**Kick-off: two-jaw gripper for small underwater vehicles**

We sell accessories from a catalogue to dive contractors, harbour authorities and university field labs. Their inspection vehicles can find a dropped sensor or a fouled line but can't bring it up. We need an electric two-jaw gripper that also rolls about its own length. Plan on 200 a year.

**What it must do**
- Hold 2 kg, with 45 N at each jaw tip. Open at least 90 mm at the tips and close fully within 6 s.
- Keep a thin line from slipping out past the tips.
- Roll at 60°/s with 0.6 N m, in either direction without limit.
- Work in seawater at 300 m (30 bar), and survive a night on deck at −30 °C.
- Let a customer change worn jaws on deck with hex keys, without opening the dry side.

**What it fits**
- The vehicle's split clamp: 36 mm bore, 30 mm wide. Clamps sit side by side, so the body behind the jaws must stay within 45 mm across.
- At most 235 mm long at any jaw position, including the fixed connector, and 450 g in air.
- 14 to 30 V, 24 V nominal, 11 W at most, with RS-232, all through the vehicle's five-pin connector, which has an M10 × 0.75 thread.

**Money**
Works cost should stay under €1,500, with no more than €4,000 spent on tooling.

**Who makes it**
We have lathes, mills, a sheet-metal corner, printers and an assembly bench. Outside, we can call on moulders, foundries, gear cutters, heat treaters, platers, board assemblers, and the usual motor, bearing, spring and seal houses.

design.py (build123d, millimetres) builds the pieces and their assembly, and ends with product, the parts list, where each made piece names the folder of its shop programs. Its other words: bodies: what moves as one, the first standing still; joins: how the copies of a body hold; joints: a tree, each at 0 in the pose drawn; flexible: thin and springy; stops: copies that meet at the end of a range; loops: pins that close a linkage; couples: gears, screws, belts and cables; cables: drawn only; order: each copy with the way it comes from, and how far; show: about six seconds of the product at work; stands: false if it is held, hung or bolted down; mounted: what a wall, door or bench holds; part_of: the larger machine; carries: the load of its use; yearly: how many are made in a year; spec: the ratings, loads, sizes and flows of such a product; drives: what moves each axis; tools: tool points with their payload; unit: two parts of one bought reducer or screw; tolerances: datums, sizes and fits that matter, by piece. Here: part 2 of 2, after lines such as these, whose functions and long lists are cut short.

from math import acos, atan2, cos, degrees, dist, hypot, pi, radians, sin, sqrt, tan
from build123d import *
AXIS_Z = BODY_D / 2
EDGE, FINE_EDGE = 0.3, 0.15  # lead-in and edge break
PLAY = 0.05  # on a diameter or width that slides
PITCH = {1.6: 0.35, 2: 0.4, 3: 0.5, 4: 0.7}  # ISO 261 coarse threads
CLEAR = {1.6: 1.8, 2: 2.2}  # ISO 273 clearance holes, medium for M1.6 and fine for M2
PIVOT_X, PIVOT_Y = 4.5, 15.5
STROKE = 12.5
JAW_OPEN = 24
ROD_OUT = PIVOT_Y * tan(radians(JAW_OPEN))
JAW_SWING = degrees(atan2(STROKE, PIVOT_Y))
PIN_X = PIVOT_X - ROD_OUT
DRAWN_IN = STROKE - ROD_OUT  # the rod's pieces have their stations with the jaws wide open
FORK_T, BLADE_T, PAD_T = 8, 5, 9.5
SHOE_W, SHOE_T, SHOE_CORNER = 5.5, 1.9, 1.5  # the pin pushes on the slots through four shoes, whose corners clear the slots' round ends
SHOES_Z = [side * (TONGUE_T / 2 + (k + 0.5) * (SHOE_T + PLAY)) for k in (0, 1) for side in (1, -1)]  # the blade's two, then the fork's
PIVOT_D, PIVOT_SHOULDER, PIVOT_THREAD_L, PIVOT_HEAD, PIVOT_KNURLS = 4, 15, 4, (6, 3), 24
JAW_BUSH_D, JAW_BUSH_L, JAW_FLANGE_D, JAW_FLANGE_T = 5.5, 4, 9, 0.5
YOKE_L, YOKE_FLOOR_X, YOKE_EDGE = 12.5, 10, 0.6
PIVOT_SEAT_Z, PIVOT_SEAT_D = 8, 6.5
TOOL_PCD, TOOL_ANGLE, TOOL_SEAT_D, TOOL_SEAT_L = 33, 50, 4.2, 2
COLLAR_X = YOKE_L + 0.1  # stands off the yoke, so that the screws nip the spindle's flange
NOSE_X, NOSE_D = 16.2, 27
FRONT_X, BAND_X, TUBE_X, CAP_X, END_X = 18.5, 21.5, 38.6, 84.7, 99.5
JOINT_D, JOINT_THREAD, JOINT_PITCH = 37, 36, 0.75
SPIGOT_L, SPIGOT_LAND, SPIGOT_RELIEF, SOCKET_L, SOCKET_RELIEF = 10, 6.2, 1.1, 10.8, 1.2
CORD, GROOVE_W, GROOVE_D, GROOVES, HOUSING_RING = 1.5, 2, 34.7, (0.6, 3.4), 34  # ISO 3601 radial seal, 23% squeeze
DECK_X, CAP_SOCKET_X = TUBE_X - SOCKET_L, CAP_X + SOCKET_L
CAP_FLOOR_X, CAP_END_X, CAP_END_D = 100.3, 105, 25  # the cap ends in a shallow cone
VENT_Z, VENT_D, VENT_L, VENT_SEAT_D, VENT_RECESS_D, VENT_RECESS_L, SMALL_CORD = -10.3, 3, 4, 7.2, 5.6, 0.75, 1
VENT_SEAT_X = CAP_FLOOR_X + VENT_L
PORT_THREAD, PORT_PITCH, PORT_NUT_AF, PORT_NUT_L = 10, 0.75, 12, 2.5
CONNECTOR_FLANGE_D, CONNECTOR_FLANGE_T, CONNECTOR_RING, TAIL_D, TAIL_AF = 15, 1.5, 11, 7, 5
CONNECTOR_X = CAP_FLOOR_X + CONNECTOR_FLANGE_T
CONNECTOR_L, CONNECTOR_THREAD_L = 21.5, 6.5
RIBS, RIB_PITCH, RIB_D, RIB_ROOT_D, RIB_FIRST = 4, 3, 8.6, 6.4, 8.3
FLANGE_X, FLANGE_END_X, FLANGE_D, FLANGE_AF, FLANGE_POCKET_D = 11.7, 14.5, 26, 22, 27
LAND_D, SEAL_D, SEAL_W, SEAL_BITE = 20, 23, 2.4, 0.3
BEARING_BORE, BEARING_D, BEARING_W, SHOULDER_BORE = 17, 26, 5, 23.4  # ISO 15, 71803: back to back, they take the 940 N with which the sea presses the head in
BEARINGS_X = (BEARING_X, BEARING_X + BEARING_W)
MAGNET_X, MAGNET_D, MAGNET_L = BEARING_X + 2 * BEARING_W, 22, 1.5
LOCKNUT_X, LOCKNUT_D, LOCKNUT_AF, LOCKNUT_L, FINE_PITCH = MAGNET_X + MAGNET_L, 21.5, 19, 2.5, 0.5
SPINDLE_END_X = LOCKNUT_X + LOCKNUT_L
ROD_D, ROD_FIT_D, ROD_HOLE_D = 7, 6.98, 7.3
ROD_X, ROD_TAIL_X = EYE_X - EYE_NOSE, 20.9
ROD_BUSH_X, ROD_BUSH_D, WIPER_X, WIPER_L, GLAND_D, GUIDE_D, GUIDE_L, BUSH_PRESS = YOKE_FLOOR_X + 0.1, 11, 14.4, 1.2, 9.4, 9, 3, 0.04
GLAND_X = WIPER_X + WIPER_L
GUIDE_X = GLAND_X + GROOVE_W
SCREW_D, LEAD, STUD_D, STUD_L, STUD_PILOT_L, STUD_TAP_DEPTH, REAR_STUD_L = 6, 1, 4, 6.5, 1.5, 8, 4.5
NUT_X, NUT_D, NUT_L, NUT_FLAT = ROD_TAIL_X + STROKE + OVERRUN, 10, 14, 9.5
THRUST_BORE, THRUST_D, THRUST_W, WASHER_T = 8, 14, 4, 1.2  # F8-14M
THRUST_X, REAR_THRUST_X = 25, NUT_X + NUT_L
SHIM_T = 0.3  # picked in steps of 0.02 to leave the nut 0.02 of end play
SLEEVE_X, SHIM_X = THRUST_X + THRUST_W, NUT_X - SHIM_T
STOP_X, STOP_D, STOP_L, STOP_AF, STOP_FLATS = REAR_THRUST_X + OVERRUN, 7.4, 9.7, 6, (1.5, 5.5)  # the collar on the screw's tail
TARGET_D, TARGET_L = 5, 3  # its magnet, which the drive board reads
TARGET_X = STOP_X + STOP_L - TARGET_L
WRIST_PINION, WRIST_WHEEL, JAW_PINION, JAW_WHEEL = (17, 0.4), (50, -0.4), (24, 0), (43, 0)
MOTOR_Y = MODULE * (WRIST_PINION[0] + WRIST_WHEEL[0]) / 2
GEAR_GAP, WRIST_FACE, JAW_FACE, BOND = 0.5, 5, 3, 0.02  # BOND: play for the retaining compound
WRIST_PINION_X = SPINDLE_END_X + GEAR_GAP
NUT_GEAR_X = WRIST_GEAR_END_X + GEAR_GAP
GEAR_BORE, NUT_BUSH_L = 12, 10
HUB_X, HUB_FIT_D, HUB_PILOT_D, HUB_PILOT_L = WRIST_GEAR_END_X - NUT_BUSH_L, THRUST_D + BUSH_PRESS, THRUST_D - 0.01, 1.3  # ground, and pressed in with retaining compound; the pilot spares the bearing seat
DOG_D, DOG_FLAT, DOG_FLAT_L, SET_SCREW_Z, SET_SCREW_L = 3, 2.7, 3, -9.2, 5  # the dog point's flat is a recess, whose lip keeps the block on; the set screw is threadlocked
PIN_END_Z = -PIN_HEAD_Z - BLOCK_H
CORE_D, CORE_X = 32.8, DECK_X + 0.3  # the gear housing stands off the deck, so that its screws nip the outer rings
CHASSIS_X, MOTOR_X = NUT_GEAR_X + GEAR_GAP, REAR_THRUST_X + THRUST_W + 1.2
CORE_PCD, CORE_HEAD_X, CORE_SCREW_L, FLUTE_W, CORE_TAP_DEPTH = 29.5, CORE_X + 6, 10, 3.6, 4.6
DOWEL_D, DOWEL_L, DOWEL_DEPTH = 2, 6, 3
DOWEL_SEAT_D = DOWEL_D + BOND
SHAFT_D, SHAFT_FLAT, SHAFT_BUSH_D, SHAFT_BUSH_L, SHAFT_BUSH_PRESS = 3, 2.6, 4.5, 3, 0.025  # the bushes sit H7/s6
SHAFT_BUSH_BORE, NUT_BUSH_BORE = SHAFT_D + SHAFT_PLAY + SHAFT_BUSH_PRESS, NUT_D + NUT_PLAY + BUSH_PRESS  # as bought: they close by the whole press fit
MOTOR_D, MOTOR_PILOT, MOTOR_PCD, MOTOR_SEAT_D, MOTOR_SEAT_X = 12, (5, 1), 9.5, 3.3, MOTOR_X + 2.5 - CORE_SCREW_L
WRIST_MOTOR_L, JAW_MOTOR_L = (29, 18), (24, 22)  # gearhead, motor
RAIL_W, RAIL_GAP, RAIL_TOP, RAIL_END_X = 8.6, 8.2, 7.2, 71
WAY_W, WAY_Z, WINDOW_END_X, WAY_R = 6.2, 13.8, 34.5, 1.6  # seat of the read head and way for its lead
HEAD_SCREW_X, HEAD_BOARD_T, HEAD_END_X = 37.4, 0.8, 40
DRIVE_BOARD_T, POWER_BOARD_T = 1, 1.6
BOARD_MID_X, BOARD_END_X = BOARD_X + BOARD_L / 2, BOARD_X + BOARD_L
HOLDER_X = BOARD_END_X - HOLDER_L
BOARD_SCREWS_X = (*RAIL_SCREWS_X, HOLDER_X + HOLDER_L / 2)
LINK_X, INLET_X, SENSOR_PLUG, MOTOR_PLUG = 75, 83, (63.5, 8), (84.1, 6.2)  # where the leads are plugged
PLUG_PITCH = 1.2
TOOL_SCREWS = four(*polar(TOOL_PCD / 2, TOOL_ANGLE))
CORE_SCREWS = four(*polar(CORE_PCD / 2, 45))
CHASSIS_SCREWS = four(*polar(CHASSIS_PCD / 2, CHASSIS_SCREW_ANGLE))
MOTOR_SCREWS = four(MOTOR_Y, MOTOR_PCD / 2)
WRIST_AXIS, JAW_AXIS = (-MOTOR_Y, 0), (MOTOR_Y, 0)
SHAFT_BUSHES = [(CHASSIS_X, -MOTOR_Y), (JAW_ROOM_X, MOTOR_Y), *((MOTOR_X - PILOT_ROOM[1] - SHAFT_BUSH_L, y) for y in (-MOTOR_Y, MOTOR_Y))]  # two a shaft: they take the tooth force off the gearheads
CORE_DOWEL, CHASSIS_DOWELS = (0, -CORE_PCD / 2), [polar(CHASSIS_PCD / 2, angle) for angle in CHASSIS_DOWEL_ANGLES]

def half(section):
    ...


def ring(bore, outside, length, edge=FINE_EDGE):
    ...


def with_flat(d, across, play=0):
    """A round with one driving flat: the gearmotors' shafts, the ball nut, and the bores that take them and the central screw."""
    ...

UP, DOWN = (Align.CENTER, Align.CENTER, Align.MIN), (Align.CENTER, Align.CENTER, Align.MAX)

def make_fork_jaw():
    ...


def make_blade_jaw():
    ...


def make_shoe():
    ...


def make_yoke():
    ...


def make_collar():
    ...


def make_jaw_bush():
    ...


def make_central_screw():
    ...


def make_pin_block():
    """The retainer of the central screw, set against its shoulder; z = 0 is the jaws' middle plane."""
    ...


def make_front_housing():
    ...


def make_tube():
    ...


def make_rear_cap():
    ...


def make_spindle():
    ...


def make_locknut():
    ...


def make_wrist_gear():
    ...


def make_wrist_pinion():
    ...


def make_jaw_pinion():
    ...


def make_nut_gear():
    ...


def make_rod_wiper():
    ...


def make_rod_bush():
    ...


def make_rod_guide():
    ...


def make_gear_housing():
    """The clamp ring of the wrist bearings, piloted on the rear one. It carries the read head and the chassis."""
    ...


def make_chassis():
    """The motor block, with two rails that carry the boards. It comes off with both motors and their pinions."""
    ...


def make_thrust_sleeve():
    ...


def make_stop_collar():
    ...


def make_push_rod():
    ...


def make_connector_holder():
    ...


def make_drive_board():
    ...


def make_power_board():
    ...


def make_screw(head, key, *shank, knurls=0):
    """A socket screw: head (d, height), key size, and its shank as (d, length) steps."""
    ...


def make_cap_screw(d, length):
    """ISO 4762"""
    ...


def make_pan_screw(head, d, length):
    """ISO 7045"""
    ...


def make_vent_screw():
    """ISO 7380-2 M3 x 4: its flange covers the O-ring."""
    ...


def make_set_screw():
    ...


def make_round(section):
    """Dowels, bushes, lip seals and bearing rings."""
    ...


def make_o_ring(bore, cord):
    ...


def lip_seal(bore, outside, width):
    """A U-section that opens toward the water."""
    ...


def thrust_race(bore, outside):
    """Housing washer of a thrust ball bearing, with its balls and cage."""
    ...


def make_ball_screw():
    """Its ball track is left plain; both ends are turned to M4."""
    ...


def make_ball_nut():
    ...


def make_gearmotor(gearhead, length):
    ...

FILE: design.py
def make_motor_shaft(length, flat):
    with BuildPart() as shaft:
        extrude(with_flat(SHAFT_D, SHAFT_FLAT), flat)
        with Locations((0, 0, flat)):
            Cylinder(SHAFT_D / 2, length - flat + 4, align=UP)
    return shaft.part


def make_read_head():
    """Sensor block under a small board; z = 0 is its seat and x = 0 its screw."""
    front = MAGNET_X + 0.2 - HEAD_SCREW_X
    with BuildPart() as head:
        with BuildSketch():
            with Locations((front, 0)):
                Rectangle(HEAD_END_X - HEAD_SCREW_X - front, WAY_W - 0.2, align=(Align.MIN, Align.CENTER))
            Circle(CLEAR[1.6] / 2, mode=Mode.SUBTRACT)
        extrude(amount=HEAD_BOARD_T)
        with Locations((front, 0, 0)):
            Box(3.4, 5, WAY_Z - MAGNET_D / 2 - 0.3, align=(Align.MIN, Align.CENTER, Align.MAX))
    return head.part


def make_connector():
    """Five pins in a ribbed brass shell; z = 0 is the face of the flange that seals inside the cap."""
    tail = CONNECTOR_X - HOLDER_X
    shell = [(0, -CONNECTOR_FLANGE_T), (CONNECTOR_FLANGE_D, -CONNECTOR_FLANGE_T), (CONNECTOR_FLANGE_D, 0, 0.15), (PORT_THREAD, 0), (PORT_THREAD, CONNECTOR_THREAD_L, 0.5), (RIB_ROOT_D, CONNECTOR_THREAD_L)]
    for k in range(RIBS):
        crest = RIB_FIRST + k * RIB_PITCH
        shell += [(RIB_ROOT_D, crest - 1.1), (RIB_D, crest - 0.4), (RIB_D, crest + 0.4), (RIB_ROOT_D, crest + 1.1)]
    shell += [(RIB_ROOT_D, CONNECTOR_L, 0.4), (5, CONNECTOR_L), (5, CONNECTOR_L - 6), (0, CONNECTOR_L - 6)]
    with BuildPart() as connector:
        with BuildSketch():
            Circle(TAIL_D / 2)
            Rectangle(TAIL_AF, TAIL_D, mode=Mode.INTERSECT)
        extrude(amount=-tail)
        chamfer(connector.edges().group_by(Axis.Z)[0], EDGE)
        revolve(Pos(Z=-CONNECTOR_FLANGE_T) * half(shell), Axis.Z)
        with BuildSketch():
            Circle(CONNECTOR_RING / 2 + 1.35 * SMALL_CORD)
            Circle(CONNECTOR_RING / 2, mode=Mode.SUBTRACT)
        extrude(amount=-VENT_RECESS_L, mode=Mode.SUBTRACT)
        with Locations((0, 0, CONNECTOR_L - 6)), PolarLocations(1.4, 5):
            Cylinder(0.35, 4, align=UP)
    return connector.part


def make_connector_nut():
    with BuildPart() as nut:
        revolve(half(ring(PORT_THREAD, PORT_NUT_AF + 1.4, PORT_NUT_L, EDGE)), Axis.Z)
        with BuildSketch():
            RegularPolygon(PORT_NUT_AF / 2, 6, major_radius=False)
        extrude(amount=PORT_NUT_L, mode=Mode.INTERSECT)
    return nut.part


# ---------------------------------------------------------------- assembly


def along(x, y=0, z=0, way=1):
    """A piece whose z runs along the tube: toward the connector, or with way = -1 toward the jaws."""
    return Location(Plane((x, y, AXIS_Z + z), x_dir=(0, 1, 0), z_dir=(way, 0, 0)))


def upright(x, y=0, z=0, way=1):
    return Location(Plane((x, y, AXIS_Z + z), x_dir=(1, 0, 0), z_dir=(0, 0, way)))


def spot(x, y=0, z=0):
    return [x, y, AXIS_Z + z]


if __name__ == "__main__":
    jaw_bush, shoe, half_turn = make_jaw_bush(), make_shoe(), Rot(Z=180)
    pivot_screw = make_screw(PIVOT_HEAD, 2, (PIVOT_D - 0.02, PIVOT_SHOULDER), (3, PIVOT_SHOULDER + PIVOT_THREAD_L), knurls=PIVOT_KNURLS)
    yoke_screw, core_screw, chassis_screw = make_cap_screw(2, 16), make_cap_screw(1.6, CORE_SCREW_L), make_cap_screw(2, 20)
    board_screw, housing_ring = make_pan_screw((4, 1.6), 2, 4), make_o_ring(HOUSING_RING, CORD)
    dowel = make_round([(0, 0), (DOWEL_D, 0, 0.2), (DOWEL_D, DOWEL_L, 0.2), (0, DOWEL_L)])
    inner_ring, shaft_bush = make_round(ring(BEARING_BORE, 19.9, BEARING_W)), make_round(ring(SHAFT_BUSH_BORE, SHAFT_BUSH_D + SHAFT_BUSH_PRESS, SHAFT_BUSH_L))
    outer_ring = make_round([(23, 0), (BEARING_D, 0, 0.15), (BEARING_D, BEARING_W, 0.15), (23, BEARING_W), (23, BEARING_W - 0.3), (20, BEARING_W - 0.3), (20, 0.3), (23, 0.3)])
    nut_race, nut_washer = make_round(thrust_race(THRUST_BORE, THRUST_D)), make_round(ring(THRUST_BORE, THRUST_D - 0.2, WASHER_T))
    assembly = Compound(children=[
        along(NOSE_X) * make_front_housing(),  # Front housing-1
        along(TUBE_X - SPIGOT_L) * make_tube(),  # Tube-1
        along(CAP_X) * make_rear_cap(),  # Rear cap-1
        *[along(x + side * (groove + GROOVE_W / 2)) * housing_ring for x, side in ((TUBE_X, -1), (CAP_X, 1)) for groove in GROOVES],  # Housing O-ring
        along(CONNECTOR_X) * make_connector(),  # Connector-1
        along(CONNECTOR_X - VENT_RECESS_L / 2) * make_o_ring(CONNECTOR_RING, SMALL_CORD),  # Connector O-ring-1
        along(CAP_END_X) * make_connector_nut(),  # Connector nut-1
        along(HOLDER_X) * make_connector_holder(),  # Connector holder-1
        along(VENT_SEAT_X, 0, VENT_Z) * make_vent_screw(),  # Vent screw-1
        along(VENT_SEAT_X - VENT_RECESS_L / 2, 0, VENT_Z) * make_o_ring(VENT_D, SMALL_CORD),  # Vent O-ring-1
        along(NOSE_X) * make_round(lip_seal(LAND_D - SEAL_BITE, SEAL_D + SEAL_BITE, SEAL_W)),  # Wrist seal-1
        *[along(x) * outer_ring for x in BEARINGS_X],  # Wrist bearing outer
        *[along(x) * inner_ring for x in BEARINGS_X],  # Wrist bearing inner
        along(FLANGE_X) * make_spindle(),  # Spindle-1
        along(MAGNET_X) * make_round(ring(BEARING_BORE + PLAY, MAGNET_D, MAGNET_L)),  # Encoder ring-1
        along(LOCKNUT_X) * make_locknut(),  # Locknut-1
        along(HUB_X) * make_wrist_gear(),  # Wrist gear-1
        along(HUB_X) * make_round(ring(NUT_BUSH_BORE, GEAR_BORE + BUSH_PRESS, NUT_BUSH_L)),  # Nut bush-1
        along(ROD_BUSH_X) * make_rod_bush(),  # Rod bush-1
        along(WIPER_X) * make_rod_wiper(),  # Rod wiper-1
        along((GLAND_X + GUIDE_X) / 2) * make_o_ring(ROD_D, CORD),  # Rod O-ring-1
        along(GUIDE_X) * make_rod_guide(),  # Rod guide-1
        along(COLLAR_X) * make_collar(),  # Collar-1
        along(0) * make_yoke(),  # Yoke-1
        *[along(TOOL_SEAT_L, y, z, -1) * yoke_screw for y, z in TOOL_SCREWS],  # Yoke screw
        upright(PIVOT_X, -PIVOT_Y, way=-1) * Rot(Z=-JAW_OPEN) * make_fork_jaw(),  # Fork jaw-1
        upright(PIVOT_X, PIVOT_Y) * Rot(Z=-JAW_OPEN) * make_blade_jaw(),  # Blade jaw-1
        *[upright(PIVOT_X, y, side * (PAD_T / 2 + JAW_FLANGE_T), -side) * jaw_bush for y in (-PIVOT_Y, PIVOT_Y) for side in (1, -1)],  # Jaw bush
        *[upright(PIVOT_X, y, PIVOT_SEAT_Z) * pivot_screw for y in (-PIVOT_Y, PIVOT_Y)],  # Pivot screw
        *[upright(PIN_X, 0, z - SHOE_T / 2) * Rot(Z=side * JAW_OPEN) * shoe for z, side in zip(SHOES_Z, (-1, -1, 1, 1))],  # Shoe
        upright(PIN_X, 0, PIN_END_Z) * make_central_screw(),  # Central screw-1
        upright(PIN_X) * make_pin_block(),  # Pin block-1
        along(PIN_X + DOG_D / 2 - DOG_FLAT - SET_SCREW_L, 0, SET_SCREW_Z, -1) * make_set_screw(),  # Set screw-1
        along(ROD_X + DRAWN_IN) * make_push_rod(),  # Push rod-1
        along(ROD_TAIL_X - STUD_L + DRAWN_IN) * make_ball_screw(),  # Ball screw-1
        along(STOP_X + DRAWN_IN) * make_stop_collar(),  # Stop collar-1
        along(TARGET_X + DRAWN_IN) * make_round([(0, 0), (TARGET_D, 0, 0.15), (TARGET_D, TARGET_L, 0.15), (0, TARGET_L)]),  # Rod magnet-1
        along(NUT_X) * half_turn * make_ball_nut(),  # Ball nut-1
        along(NUT_GEAR_X) * half_turn * make_nut_gear(),  # Nut gear-1
        along(SLEEVE_X) * make_thrust_sleeve(),  # Thrust sleeve-1
        along(SHIM_X) * make_round(ring(THRUST_BORE, NUT_D - PLAY, SHIM_T, 0.02)),  # Shim-1
        *[place * nut_race for place in (along(THRUST_X), along(REAR_THRUST_X + THRUST_W, way=-1))],  # Thrust race
        *[along(x) * nut_washer for x in (SLEEVE_X - WASHER_T, REAR_THRUST_X)],  # Thrust washer
        along(CORE_X) * make_gear_housing(),  # Gear housing-1
        *[along(CORE_HEAD_X, y, z) * core_screw for y, z in CORE_SCREWS],  # Gear housing screw
        *[along(x, *at) * dowel for x, at in ((CORE_X + DOWEL_DEPTH - DOWEL_L, CORE_DOWEL), *((CHASSIS_X - DOWEL_DEPTH, at) for at in CHASSIS_DOWELS))],  # Dowel
        along(CHASSIS_X) * make_chassis(),  # Chassis-1
        *[along(x, y) * shaft_bush for x, y in SHAFT_BUSHES],  # Shaft bush
        *[along(MOTOR_X, y, z) * chassis_screw for y, z in CHASSIS_SCREWS],  # Chassis screw
        along(MOTOR_X, *WRIST_AXIS) * make_gearmotor(*WRIST_MOTOR_L),  # Wrist motor-1
        along(WRIST_PINION_X, *WRIST_AXIS) * half_turn * make_motor_shaft(MOTOR_X - WRIST_PINION_X, WRIST_FACE),  # Wrist motor shaft-1
        along(WRIST_PINION_X, *WRIST_AXIS) * half_turn * make_wrist_pinion(),  # Wrist pinion-1
        along(MOTOR_X, *JAW_AXIS) * make_gearmotor(*JAW_MOTOR_L),  # Jaw motor-1
        along(NUT_GEAR_X, *JAW_AXIS) * make_motor_shaft(MOTOR_X - NUT_GEAR_X, JAW_FACE),  # Jaw motor shaft-1
        along(NUT_GEAR_X, *JAW_AXIS) * make_jaw_pinion(),  # Jaw pinion-1
        *[along(MOTOR_SEAT_X, y, z, -1) * core_screw for y, z in MOTOR_SCREWS],  # Motor screw
        upright(HEAD_SCREW_X, 0, WAY_Z) * make_read_head(),  # Read head-1
        upright(HEAD_SCREW_X, 0, WAY_Z + HEAD_BOARD_T) * make_pan_screw((3.2, 1.3), 1.6, 4),  # Read head screw-1
        upright(BOARD_MID_X, 0, RAIL_TOP) * make_drive_board(),  # Drive board-1
        upright(BOARD_MID_X, 0, -RAIL_TOP, -1) * make_power_board(),  # Power board-1
        *[upright(x, 0, side * (RAIL_TOP + board), side) * board_screw for side, board in ((1, DRIVE_BOARD_T), (-1, POWER_BOARD_T)) for x in BOARD_SCREWS_X],  # Board screw
    ])

ALUMINIUM, STAINLESS, BRONZE, GEAR_STEEL, ACETAL = "aluminium 6061-T6", "stainless steel 316", "phosphor bronze", "alloy steel 42CrMo4", "acetal (POM)"
BLACK = "black anodised aluminium"
FRONT, REAR, ABOVE, BELOW = [-1, 0, 0], [1, 0, 0], [0, 0, 1], [0, 0, -1]
SHUT, WIDE = ROD_OUT, -DRAWN_IN
SHOE_TRAVEL = [hypot(PIVOT_Y, out) - hypot(PIVOT_Y, ROD_OUT) for out in (0, STROKE)]
WRIST_MOTOR = "brushless gear motor 12 mm, 9 V 2 W, four-stage planetary 400:1, 0.3 N m, 0.45 N m peak, Hall sensors"  # both are ordered with their shaft's length and flat
JAW_MOTOR = "brushless gear motor 12 mm, 9 V 4 W, three-stage planetary 64:1, 0.1 N m, 0.15 N m peak, Hall sensors"
BALL_SCREW = "miniature ball screw 6 x 1 with sleeve nut 10 x 14, no axial play, 1.2 kN static"
WRIST_BEARING = "angular contact ball bearing 71803 AC, 17 x 26 x 5, 25 degrees, matched for a light preload"


def made(name, material, finish, *threads):
    return {name: {"folder": name.lower().replace(" ", "_"), "material": material, "finish": finish, **({"threads": list(threads)} if threads else {})}}


def thread(male, d, pitch, start, end, at=(0, 0)):
    return {"male": male, "d": d, "pitch": pitch, "from": [*at, start], "to": [*at, end]}


def copies(name, count):
    return [f"{name}-{k + 1}" for k in range(count)]


def put(what, way, travel):
    return {"put": [what] if isinstance(what, str) else what, "from": way, "travel": travel}


def lead(d, finish, *points):
    return {"d": d, "finish": finish, "through": [["housing", spot(*at), way] for at, way in points]}


MOTOR_THREADS = [thread(False, 1.6, PITCH[1.6], 0, 3, (0, side * MOTOR_PCD / 2)) for side in (1, -1)]
SCREW_END = STUD_L + STOP_X - ROD_TAIL_X + REAR_STUD_L
TUBE_L, THREAD_L = CAP_X - TUBE_X + 2 * SPIGOT_L, SPIGOT_L - SPIGOT_LAND - SPIGOT_RELIEF
BOARD_TOP = RAIL_TOP + DRIVE_BOARD_T
CORES = [((2 - k) * PLUG_PITCH, f"{colour} plastic") for k, colour in enumerate(("red", "black", "white", "yellow", "green"))]
# Both five-core leads lie between the boards and are plugged on the bench. Each point is (station, share of the plug's width, height, heading).
BEND_R, PLUG_Z = 2.2, RAIL_TOP - 0.9
INLET_LEAD = [(HOLDER_X, 0.62, 0, FRONT), (HOLDER_X - BEND_R, 0.8, -BEND_R, BELOW), (HOLDER_X - BEND_R, 1, BEND_R - PLUG_Z, BELOW), (INLET_X + 2.5, 1, -PLUG_Z, FRONT)]
LINK_LEAD = [(LINK_X + 2.5, 1, -PLUG_Z, REAR), (LINK_X + 2.5 + BEND_R, 1, BEND_R - PLUG_Z, ABOVE), (LINK_X + 2.5 + BEND_R, 1, PLUG_Z - BEND_R, ABOVE), (LINK_X + 2.5, 1, PLUG_Z, FRONT)]

product = {
    "name": "Two-axis underwater grabber",
    "yearly": 200,
    "pieces": {
        **made("Fork jaw", ALUMINIUM, BLACK),
        **made("Blade jaw", ALUMINIUM, BLACK),
        **made("Yoke", ALUMINIUM, BLACK),
        **made("Collar", ALUMINIUM, BLACK),
        **made("Front housing", ALUMINIUM, BLACK, thread(False, JOINT_THREAD, JOINT_PITCH, DECK_X + SOCKET_RELIEF - NOSE_X, TUBE_X - SPIGOT_LAND - NOSE_X)),
        **made("Tube", ALUMINIUM, BLACK, thread(True, JOINT_THREAD, JOINT_PITCH, 0, THREAD_L), thread(True, JOINT_THREAD, JOINT_PITCH, TUBE_L - THREAD_L, TUBE_L)),
        **made("Rear cap", ALUMINIUM, BLACK, thread(False, JOINT_THREAD, JOINT_PITCH, SPIGOT_LAND, SOCKET_L - SOCKET_RELIEF)),
        **made("Jaw bush", ACETAL, "black plastic"),
        **made("Shoe", ACETAL, "black plastic"),
        **made("Central screw", STAINLESS, "stainless steel"),
        **made("Pin block", STAINLESS, "stainless steel"),
        **made("Push rod", STAINLESS, "stainless steel"),
        **made("Rod bush", BRONZE, "bronze"),
        **made("Rod guide", BRONZE, "bronze"),
        **made("Rod wiper", "PTFE", "white plastic"),
        **made("Spindle", STAINLESS, "stainless steel", thread(True, BEARING_BORE, FINE_PITCH, LOCKNUT_X - FLANGE_X, SPINDLE_END_X - FLANGE_X)),
        **made("Locknut", "stainless steel 303", "stainless steel", thread(False, BEARING_BORE, FINE_PITCH, 0, LOCKNUT_L)),
        **made("Wrist gear", GEAR_STEEL, "blackened steel"),
        **made("Wrist pinion", GEAR_STEEL, "blackened steel"),
        **made("Nut gear", GEAR_STEEL, "blackened steel"),
        **made("Jaw pinion", GEAR_STEEL, "blackened steel"),
        **made("Gear housing", ALUMINIUM, "grey anodised aluminium"),
        **made("Chassis", ALUMINIUM, "grey anodised aluminium"),
        **made("Thrust sleeve", "stainless steel 303", "stainless steel"),
        **made("Stop collar", "stainless steel 303", "stainless steel"),
        **made("Connector holder", ALUMINIUM, "grey anodised aluminium"),
        **made("Drive board", "FR4", "green"),
        **made("Power board", "FR4", "green"),
        "Wrist motor": {"bought": WRIST_MOTOR, "finish": "steel", "grams": 29, "threads": MOTOR_THREADS},
        "Wrist motor shaft": {"bought": WRIST_MOTOR, "finish": "steel", "grams": 1.2},
        "Jaw motor": {"bought": JAW_MOTOR, "finish": "steel", "grams": 29, "threads": MOTOR_THREADS},
        "Jaw motor shaft": {"bought": JAW_MOTOR, "finish": "steel", "grams": 0.9},
        "Ball screw": {"bought": BALL_SCREW, "material": "bearing steel 100Cr6", "finish": "steel", "grams": 6.5, "threads": [
            thread(True, STUD_D, PITCH[STUD_D], 0, STUD_L - STUD_PILOT_L), thread(True, STUD_D, PITCH[STUD_D], SCREW_END - REAR_STUD_L, SCREW_END)]},
        "Ball nut": {"bought": BALL_SCREW, "material": "bearing steel 100Cr6", "finish": "steel", "grams": 5},
        "Wrist bearing outer": {"bought": WRIST_BEARING, "material": "bearing steel 100Cr6", "finish": "steel", "grams": 4.8},
        "Wrist bearing inner": {"bought": WRIST_BEARING, "material": "bearing steel 100Cr6", "finish": "steel", "grams": 3},
        "Thrust race": {"bought": "thrust ball bearing F8-14M, 8 x 14 x 4", "material": "bearing steel 100Cr6", "finish": "steel", "grams": 1.4},
        "Thrust washer": {"bought": "thrust ball bearing F8-14M, 8 x 14 x 4", "material": "bearing steel 100Cr6", "finish": "steel", "grams": 0.9},
        "Shim": {"bought": "shim ring 8 x 10 x 0.3", "material": "stainless steel 304", "finish": "stainless steel", "grams": 0.07},
        "Nut bush": {"bought": "glass-filled polyamide plain bush 10 x 12 x 10, bore E10 once pressed in", "material": "PA6-GF30", "finish": "grey plastic", "grams": 0.5},
        "Shaft bush": {"bought": "glass-filled polyamide plain bush 3 x 4.5 x 3, bore E10 once pressed in", "material": "PA6-GF30", "finish": "grey plastic", "grams": 0.04},
        "Wrist seal": {"bought": "spring-energised PTFE rotary lip seal 20 x 23 x 2.4, 100 bar", "material": "PTFE", "finish": "dark grey plastic", "grams": 0.4, "flexible": True},
        "Rod O-ring": {"bought": "ORING 7x1.5", "material": "rubber NBR"},  # all four O-rings are a low-temperature compound, for -35 C
        "Housing O-ring": {"bought": "ORING 34x1.5", "material": "rubber NBR"},
        "Connector O-ring": {"bought": "ORING 11x1", "material": "rubber NBR"},
        "Vent O-ring": {"bought": "ORING 3x1", "material": "rubber NBR"},
        "Encoder ring": {"bought": "magnetic encoder ring 17 x 22 x 1.5 on a steel hub", "finish": "dark grey", "grams": 1.5},
        "Read head": {"bought": "absolute magnetic encoder read head, 14 bit, SSI, 3.3 V", "finish": "green plastic", "grams": 0.3},
        "Rod magnet": {"bought": "MAGNET 5x3"},
        "Connector": {"bought": "5-pin underwater jam-nut connector M10 x 0.75, 3 A, with lead and plug", "material": "brass C360", "finish": "brass", "grams": 12, "threads": [thread(True, PORT_THREAD, PORT_PITCH, 1.5, CONNECTOR_THREAD_L)]},
        "Connector nut": {"bought": "panel nut M10 x 0.75, 12 across flats", "material": "brass C360", "finish": "brass", "grams": 1, "threads": [thread(False, PORT_THREAD, PORT_PITCH, 0, PORT_NUT_L)]},
        "Pivot screw": {"bought": "socket shoulder screw 4 x 15, M3, A4", "material": STAINLESS, "finish": "stainless steel", "grams": 2.2, "threads": [thread(True, 3, PITCH[3], -PIVOT_SHOULDER, -PIVOT_SHOULDER - PIVOT_THREAD_L)]},
        "Vent screw": {"bought": "flanged button head screw M3 x 4, A4", "material": STAINLESS, "finish": "stainless steel", "grams": 0.5, "threads": [thread(True, VENT_D, PITCH[VENT_D], 0, -VENT_L)]},
        **{name: {"bought": size, "material": STAINLESS, "finish": "stainless steel"} for name, size in {
            "Yoke screw": "ISO4762 M2x16", "Set screw": "ISO4026 M3x5", "Gear housing screw": "ISO4762 M1.6x10", "Chassis screw": "ISO4762 M2x20", "Motor screw": "ISO4762 M1.6x10",
            "Read head screw": "ISO7045 M1.6x4", "Board screw": "ISO7045 M2x4", "Dowel": "ISO2338 2x6"}.items()},
    },

    "tolerances": {  # the chassis' dowels set both gear centres from the pilot on the bearing; the wrist gear's hub must not swell the spindle
        "Gear housing": {"datums": [[(BEARING_D + SHOULDER_BORE) / 4, 0, MAGNET_X - CORE_X], [BEARING_D / 2, 0, (MAGNET_X - CORE_X) / 2]],
                         "features": [{"at": [*at, CHASSIS_X - CORE_X - DOWEL_DEPTH / 2], "d": DOWEL_SEAT_D, "position": 0.03} for at in CHASSIS_DOWELS]},
        "Wrist gear": {"features": [{"at": [HUB_FIT_D / 2, 0, SPINDLE_END_X - HUB_X - 1], "size": "h5"}]}},
    "bodies": {
        "housing": ["Front housing-1"],
        "head": ["Spindle-1", "Collar-1", "Yoke-1", "Encoder ring-1", "Locknut-1", "Wrist gear-1", "Nut bush-1", "Thrust race-1", "Rod bush-1", "Rod wiper-1", "Rod O-ring-1", "Rod guide-1",
                 *copies("Wrist bearing inner", 2), *copies("Yoke screw", 4), *copies("Pivot screw", 2)],
        "rod": ["Push rod-1", "Central screw-1", "Pin block-1", "Set screw-1", "Ball screw-1", "Stop collar-1", "Rod magnet-1"],
        "fork jaw": ["Fork jaw-1", "Jaw bush-1", "Jaw bush-2"],
        "blade jaw": ["Blade jaw-1", "Jaw bush-3", "Jaw bush-4"],
        "blade shoes": ["Shoe-1", "Shoe-2"],
        "fork shoes": ["Shoe-3", "Shoe-4"],
        "nut": ["Ball nut-1", "Nut gear-1", "Thrust sleeve-1", "Shim-1", *copies("Thrust washer", 2)],
        "wrist pinion": ["Wrist motor shaft-1", "Wrist pinion-1"],
        "jaw pinion": ["Jaw motor shaft-1", "Jaw pinion-1"],
    },
    # Threadlocker holds the locknut, both ends of the ball screw and every screw inside; the two housing threads are greased and tightened to 8 N m
    # The stainless screws that the sea reaches are set in a jointing compound that seals and insulates their threads from the aluminium
    # Gears, ball screw and bearings run in a synthetic grease for -40 C
    "joins": [
        *[[piece, "Spindle-1", "press"] for piece in ("Wrist gear-1", "Rod bush-1", "Rod guide-1")], ["Nut bush-1", "Wrist gear-1", "press"], ["Wrist seal-1", "Front housing-1", "press"],
        *[[bush, "Chassis-1", "press"] for bush in copies("Shaft bush", 4)],
        *[[bush, jaw, "press"] for bush, jaw in zip(copies("Jaw bush", 4), ["Fork jaw-1"] * 2 + ["Blade jaw-1"] * 2)],
        *[[pin, "Gear housing-1", "glue"] for pin in copies("Dowel", 3)],
        ["Wrist pinion-1", "Wrist motor shaft-1", "glue"], ["Jaw pinion-1", "Jaw motor shaft-1", "glue"], ["Nut gear-1", "Ball nut-1", "glue"], ["Rod magnet-1", "Stop collar-1", "glue"],
    ],
    "joints": [
        {"name": "wrist", "type": "hinge", "on": "housing", "moves": "head", "at": spot(YOKE_L), "axis": REAR},
        {"name": "grip", "type": "slide", "on": "head", "moves": "rod", "at": spot(PIN_X), "axis": REAR, "range": [WIDE, SHUT]},
        {"name": "fork jaw", "type": "hinge", "on": "head", "moves": "fork jaw", "at": spot(PIVOT_X, -PIVOT_Y), "axis": ABOVE, "range": [-JAW_OPEN, JAW_SWING - JAW_OPEN]},
        {"name": "blade jaw", "type": "hinge", "on": "head", "moves": "blade jaw", "at": spot(PIVOT_X, PIVOT_Y), "axis": BELOW, "range": [-JAW_OPEN, JAW_SWING - JAW_OPEN]},
        *[{"name": f"{jaw} shoes", "type": "slide", "on": f"{jaw} jaw", "moves": f"{jaw} shoes", "at": spot(PIN_X), "axis": [-sin(radians(JAW_OPEN)), side * cos(radians(JAW_OPEN)), 0], "range": SHOE_TRAVEL}
          for jaw, side in (("fork", 1), ("blade", -1))],
        {"name": "nut", "type": "hinge", "on": "housing", "moves": "nut", "at": spot(NUT_GEAR_X), "axis": REAR},
        {"name": "wrist pinion", "type": "hinge", "on": "housing", "moves": "wrist pinion", "at": spot(WRIST_PINION_X, *WRIST_AXIS), "axis": REAR},
        {"name": "jaw pinion", "type": "hinge", "on": "housing", "moves": "jaw pinion", "at": spot(NUT_GEAR_X, *JAW_AXIS), "axis": REAR},
    ],
    "loops": [{"between": [shoes, "rod"], "at": spot(PIN_X), "axis": ABOVE} for shoes in ("fork shoes", "blade shoes")],
    "couples": [
        {"follows": "wrist pinion", "drive": "wrist", "ratio": -WRIST_WHEEL[0] / WRIST_PINION[0], "between": ["Wrist pinion-1", "Wrist gear-1"]},
        {"follows": "nut", "drive": "grip", "ratio": -360 / LEAD, "between": ["Ball nut-1", "Ball screw-1"], "unit": True},  # with the wrist at rest; its angle adds to the nut's
        {"follows": "jaw pinion", "drive": "nut", "ratio": -JAW_WHEEL[0] / JAW_PINION[0], "between": ["Jaw pinion-1", "Nut gear-1"]},
    ],
    "stops": [  # each lies OVERRUN beyond the end of the controlled stroke
        {"joint": "grip", "at": WIDE, "between": ["Stop collar-1", "Ball nut-1"]},
        {"joint": "grip", "at": SHUT, "between": ["Push rod-1", "Ball nut-1"]},
    ],
    "drives": [
        {"joint": "wrist", "by": ["Wrist motor-1", "Wrist motor shaft-1"], "rated": 0.6, "peak": 0.8, "speed": 60, "brake": False},  # 0.85 N m at the gear, less 0.25 for bushes, seal and bearings at 300 m
        # The jaw motor carries the nut along while the wrist rolls. It gives 0.09 N m for 600 N; its current limit sets the force, and a harder pull on the jaws turns it back.
        {"joint": "grip", "by": ["Jaw motor-1", "Jaw motor shaft-1"], "with": "wrist", "rated": 600, "peak": 700, "speed": 2.5, "brake": False},
    ],
    "tools": [{"on": "Yoke-1", "at": spot(-45), "payload_kg": 2}],
    # Rails: 14 to 30 V, 0.8 A, from the vehicle through the connector, fused and clamped on the power board; from its 60 V converter 9 V, 1.5 A, for both bridges, and on each board 3.3 V, 50 mA, for its logic.
    # The converter can take no current back, so a 12 V clamp on the 9 V rail takes what a motor gives when it brakes or is turned back.
    # Inlet lead: connector to power board J1 (supply, return, RS-232 in, out and ground). Link: power board J2 to drive board J1 (9 V, return, serial out, in and ground).
    # Wrist motor, 2.5 W in and 0.6 A at its peak, and its Hall sensors: bridge U2, drive board J2. Jaw motor, 4.5 W in and 0.7 A at its peak, and its Hall sensors: bridge U3, drive board J3.
    # With both at their rating the inlet takes 9 W. The Hall sensors have open collectors, on the processor's own pull-ups.
    # Wrist angle: read head, drive board J4. Jaw opening: U6 on the drive board, which reads the rod's magnet. Both are absolute, so nothing is homed.
    # There is no brake and no stop button: the vehicle's port switch cuts the supply, and on a command timeout the processor holds both axes. Without power the gearhead keeps about a third of the grip.
    "cables": [
        *[lead(0.7, finish, *(((x, share * y, z), heading) for x, share, z, heading in route)) for route in (INLET_LEAD, LINK_LEAD) for y, finish in CORES],
        *[lead(0.6, "grey plastic", ((BOARD_END_X + 2.5, side * MOTOR_Y, MOTOR_D / 2), ABOVE), ((BOARD_END_X - 1, side * (MOTOR_Y + MOTOR_PLUG[1]) / 2, BOARD_TOP + 1.5), FRONT),
               ((MOTOR_PLUG[0] + 3.1, side * MOTOR_PLUG[1], BOARD_TOP + 1.5), FRONT)) for side in (-1, 1)],
        lead(1, "blue plastic", ((HEAD_END_X, 0, WAY_Z + 0.7), REAR), ((MOTOR_X + 0.5, 0, WAY_Z + 0.7), REAR), ((MOTOR_X + 5, 3, BOARD_TOP + 3.5), [0.5, 0.7, -0.5]), ((SENSOR_PLUG[0] - 2.5, SENSOR_PLUG[1], BOARD_TOP + 1.5), REAR)),
    ],
    "order": [
        {"group": "spindle", "steps": [
            {"put": ["Spindle-1"]}, put("Rod guide-1", FRONT, 15), put("Rod O-ring-1", FRONT, 10), put("Rod wiper-1", FRONT, 10), put("Rod bush-1", FRONT, 10),
            put(["Thrust race-1", "Thrust washer-1"], REAR, 15), put("Wrist gear-1", REAR, 10), put("Nut bush-1", REAR, 15), put("Collar-1", REAR, 35)]},
        {"group": "gear housing", "steps": [
            {"put": ["Gear housing-1"]}, put("Dowel-1", FRONT, 10), put(["Dowel-2", "Dowel-3"], REAR, 10), put("Read head-1", ABOVE, 10), put("Read head screw-1", ABOVE, 10)]},
        {"group": "screw", "steps": [{"put": ["Ball screw-1", "Ball nut-1"]}, put("Nut gear-1", REAR, 25), put("Stop collar-1", REAR, 10), put("Rod magnet-1", REAR, 10)]},
        {"group": "motors", "steps": [
            {"put": ["Chassis-1"]}, put(["Shaft bush-1", "Shaft bush-2"], FRONT, 10), put(["Shaft bush-3", "Shaft bush-4"], REAR, 25), put(["Thrust race-2", "Thrust washer-2"], FRONT, 15),
            put(["Wrist motor-1", "Wrist motor shaft-1"], REAR, 45), put(["Jaw motor-1", "Jaw motor shaft-1"], REAR, 45), put(copies("Motor screw", 4), FRONT, 25), put(["Wrist pinion-1", "Jaw pinion-1"], FRONT, 15)]},
        {"group": "boards", "steps": [
            {"put": ["Connector holder-1"]}, put("Connector-1", REAR, 10), put("Connector O-ring-1", REAR, 25), put("Power board-1", BELOW, 10), put("Board screw-6", BELOW, 10),
            put("Drive board-1", ABOVE, 10), put("Board screw-3", ABOVE, 10)]},
        {"group": "tube", "steps": [{"put": ["Tube-1"]}, put("Housing O-ring-1", FRONT, 15), put("Housing O-ring-2", FRONT, 15), put("Housing O-ring-3", REAR, 15), put("Housing O-ring-4", REAR, 15)]},
        # Jaws and rod are pinned together on the bench, in a nest that lines up slots, shoes and eye, and go into the head as one.
        {"group": "blade jaw", "steps": [
            {"put": ["Blade jaw-1"]}, put(["Jaw bush-3", "Shoe-1"], ABOVE, 10), put(["Jaw bush-4", "Shoe-2"], BELOW, 10), put("Push rod-1", REAR, 15)]},
        {"group": "jaws", "steps": [
            {"put": ["Fork jaw-1"]}, put("Jaw bush-1", ABOVE, 10), put("Jaw bush-2", BELOW, 10), put("@blade jaw", [0, 1, 0], 25), put("Shoe-3", ABOVE, 10), put("Shoe-4", BELOW, 10),
            put("Central screw-1", ABOVE, 25), put("Pin block-1", BELOW, 10), put("Set screw-1", FRONT, 10)]},
        {"put": ["Front housing-1"]}, put("Wrist seal-1", FRONT, 10), put("@spindle", FRONT, 30),
        *[put([f"Wrist bearing outer-{k}", f"Wrist bearing inner-{k}"], REAR, 25) for k in (1, 2)],
        put("Encoder ring-1", REAR, 15), put("Locknut-1", REAR, 15), put("@gear housing", REAR, 20), put(copies("Gear housing screw", 4), REAR, 25),
        put("Yoke-1", FRONT, 25), put(copies("Yoke screw", 4), FRONT, 25), put("@jaws", FRONT, 35), put(copies("Pivot screw", 2), ABOVE, 35),
        put("Thrust sleeve-1", REAR, 20), put("Shim-1", REAR, 15), put("@screw", REAR, 30), put("@motors", REAR, 35), put(copies("Chassis screw", 4), REAR, 70),
        put("@boards", REAR, 50), put(["Board screw-1", "Board screw-2"], ABOVE, 20), put(["Board screw-4", "Board screw-5"], BELOW, 20),
        put("@tube", REAR, 100), put("Rear cap-1", REAR, 45), put("Connector nut-1", REAR, 25), put("Vent O-ring-1", REAR, 30), put("Vent screw-1", REAR, 30),
    ],
    "show": [
        {"move": {"grip": WIDE}, "seconds": 1},
        {"move": {"wrist": 90}, "seconds": 1.5},
        {"move": {"grip": SHUT}, "seconds": 2},
        {"move": {"wrist": -90}, "seconds": 2},
        {"move": {"wrist": 0, "grip": 0}, "seconds": 1.5},
    ],
    "carries": [{"on": ["Fork jaw-1", "Blade jaw-1"], "newtons": 20}],
    "stands": False,
    "mounted": ["Tube-1"],
    "part_of": "remotely operated underwater vehicle",
    "spec": {
        "grams": 390, "volts": 24, "watts": 11, "ip": 68,
        "work": [{"drive": "grip", "by": "motor", "out": "fork jaw", "travel": JAW_SWING, "newtons": 4000, "rated": 600}],  # N mm on each jaw after friction: 45 N at the tip
        "loads": [{"joint": "grip", "newtons": 600}, {"joint": "wrist", "newton_metres": 0.6}, {"in": "Tube-1", "bar": 30}],  # the 30 bar of 300 m press from outside
    },
}
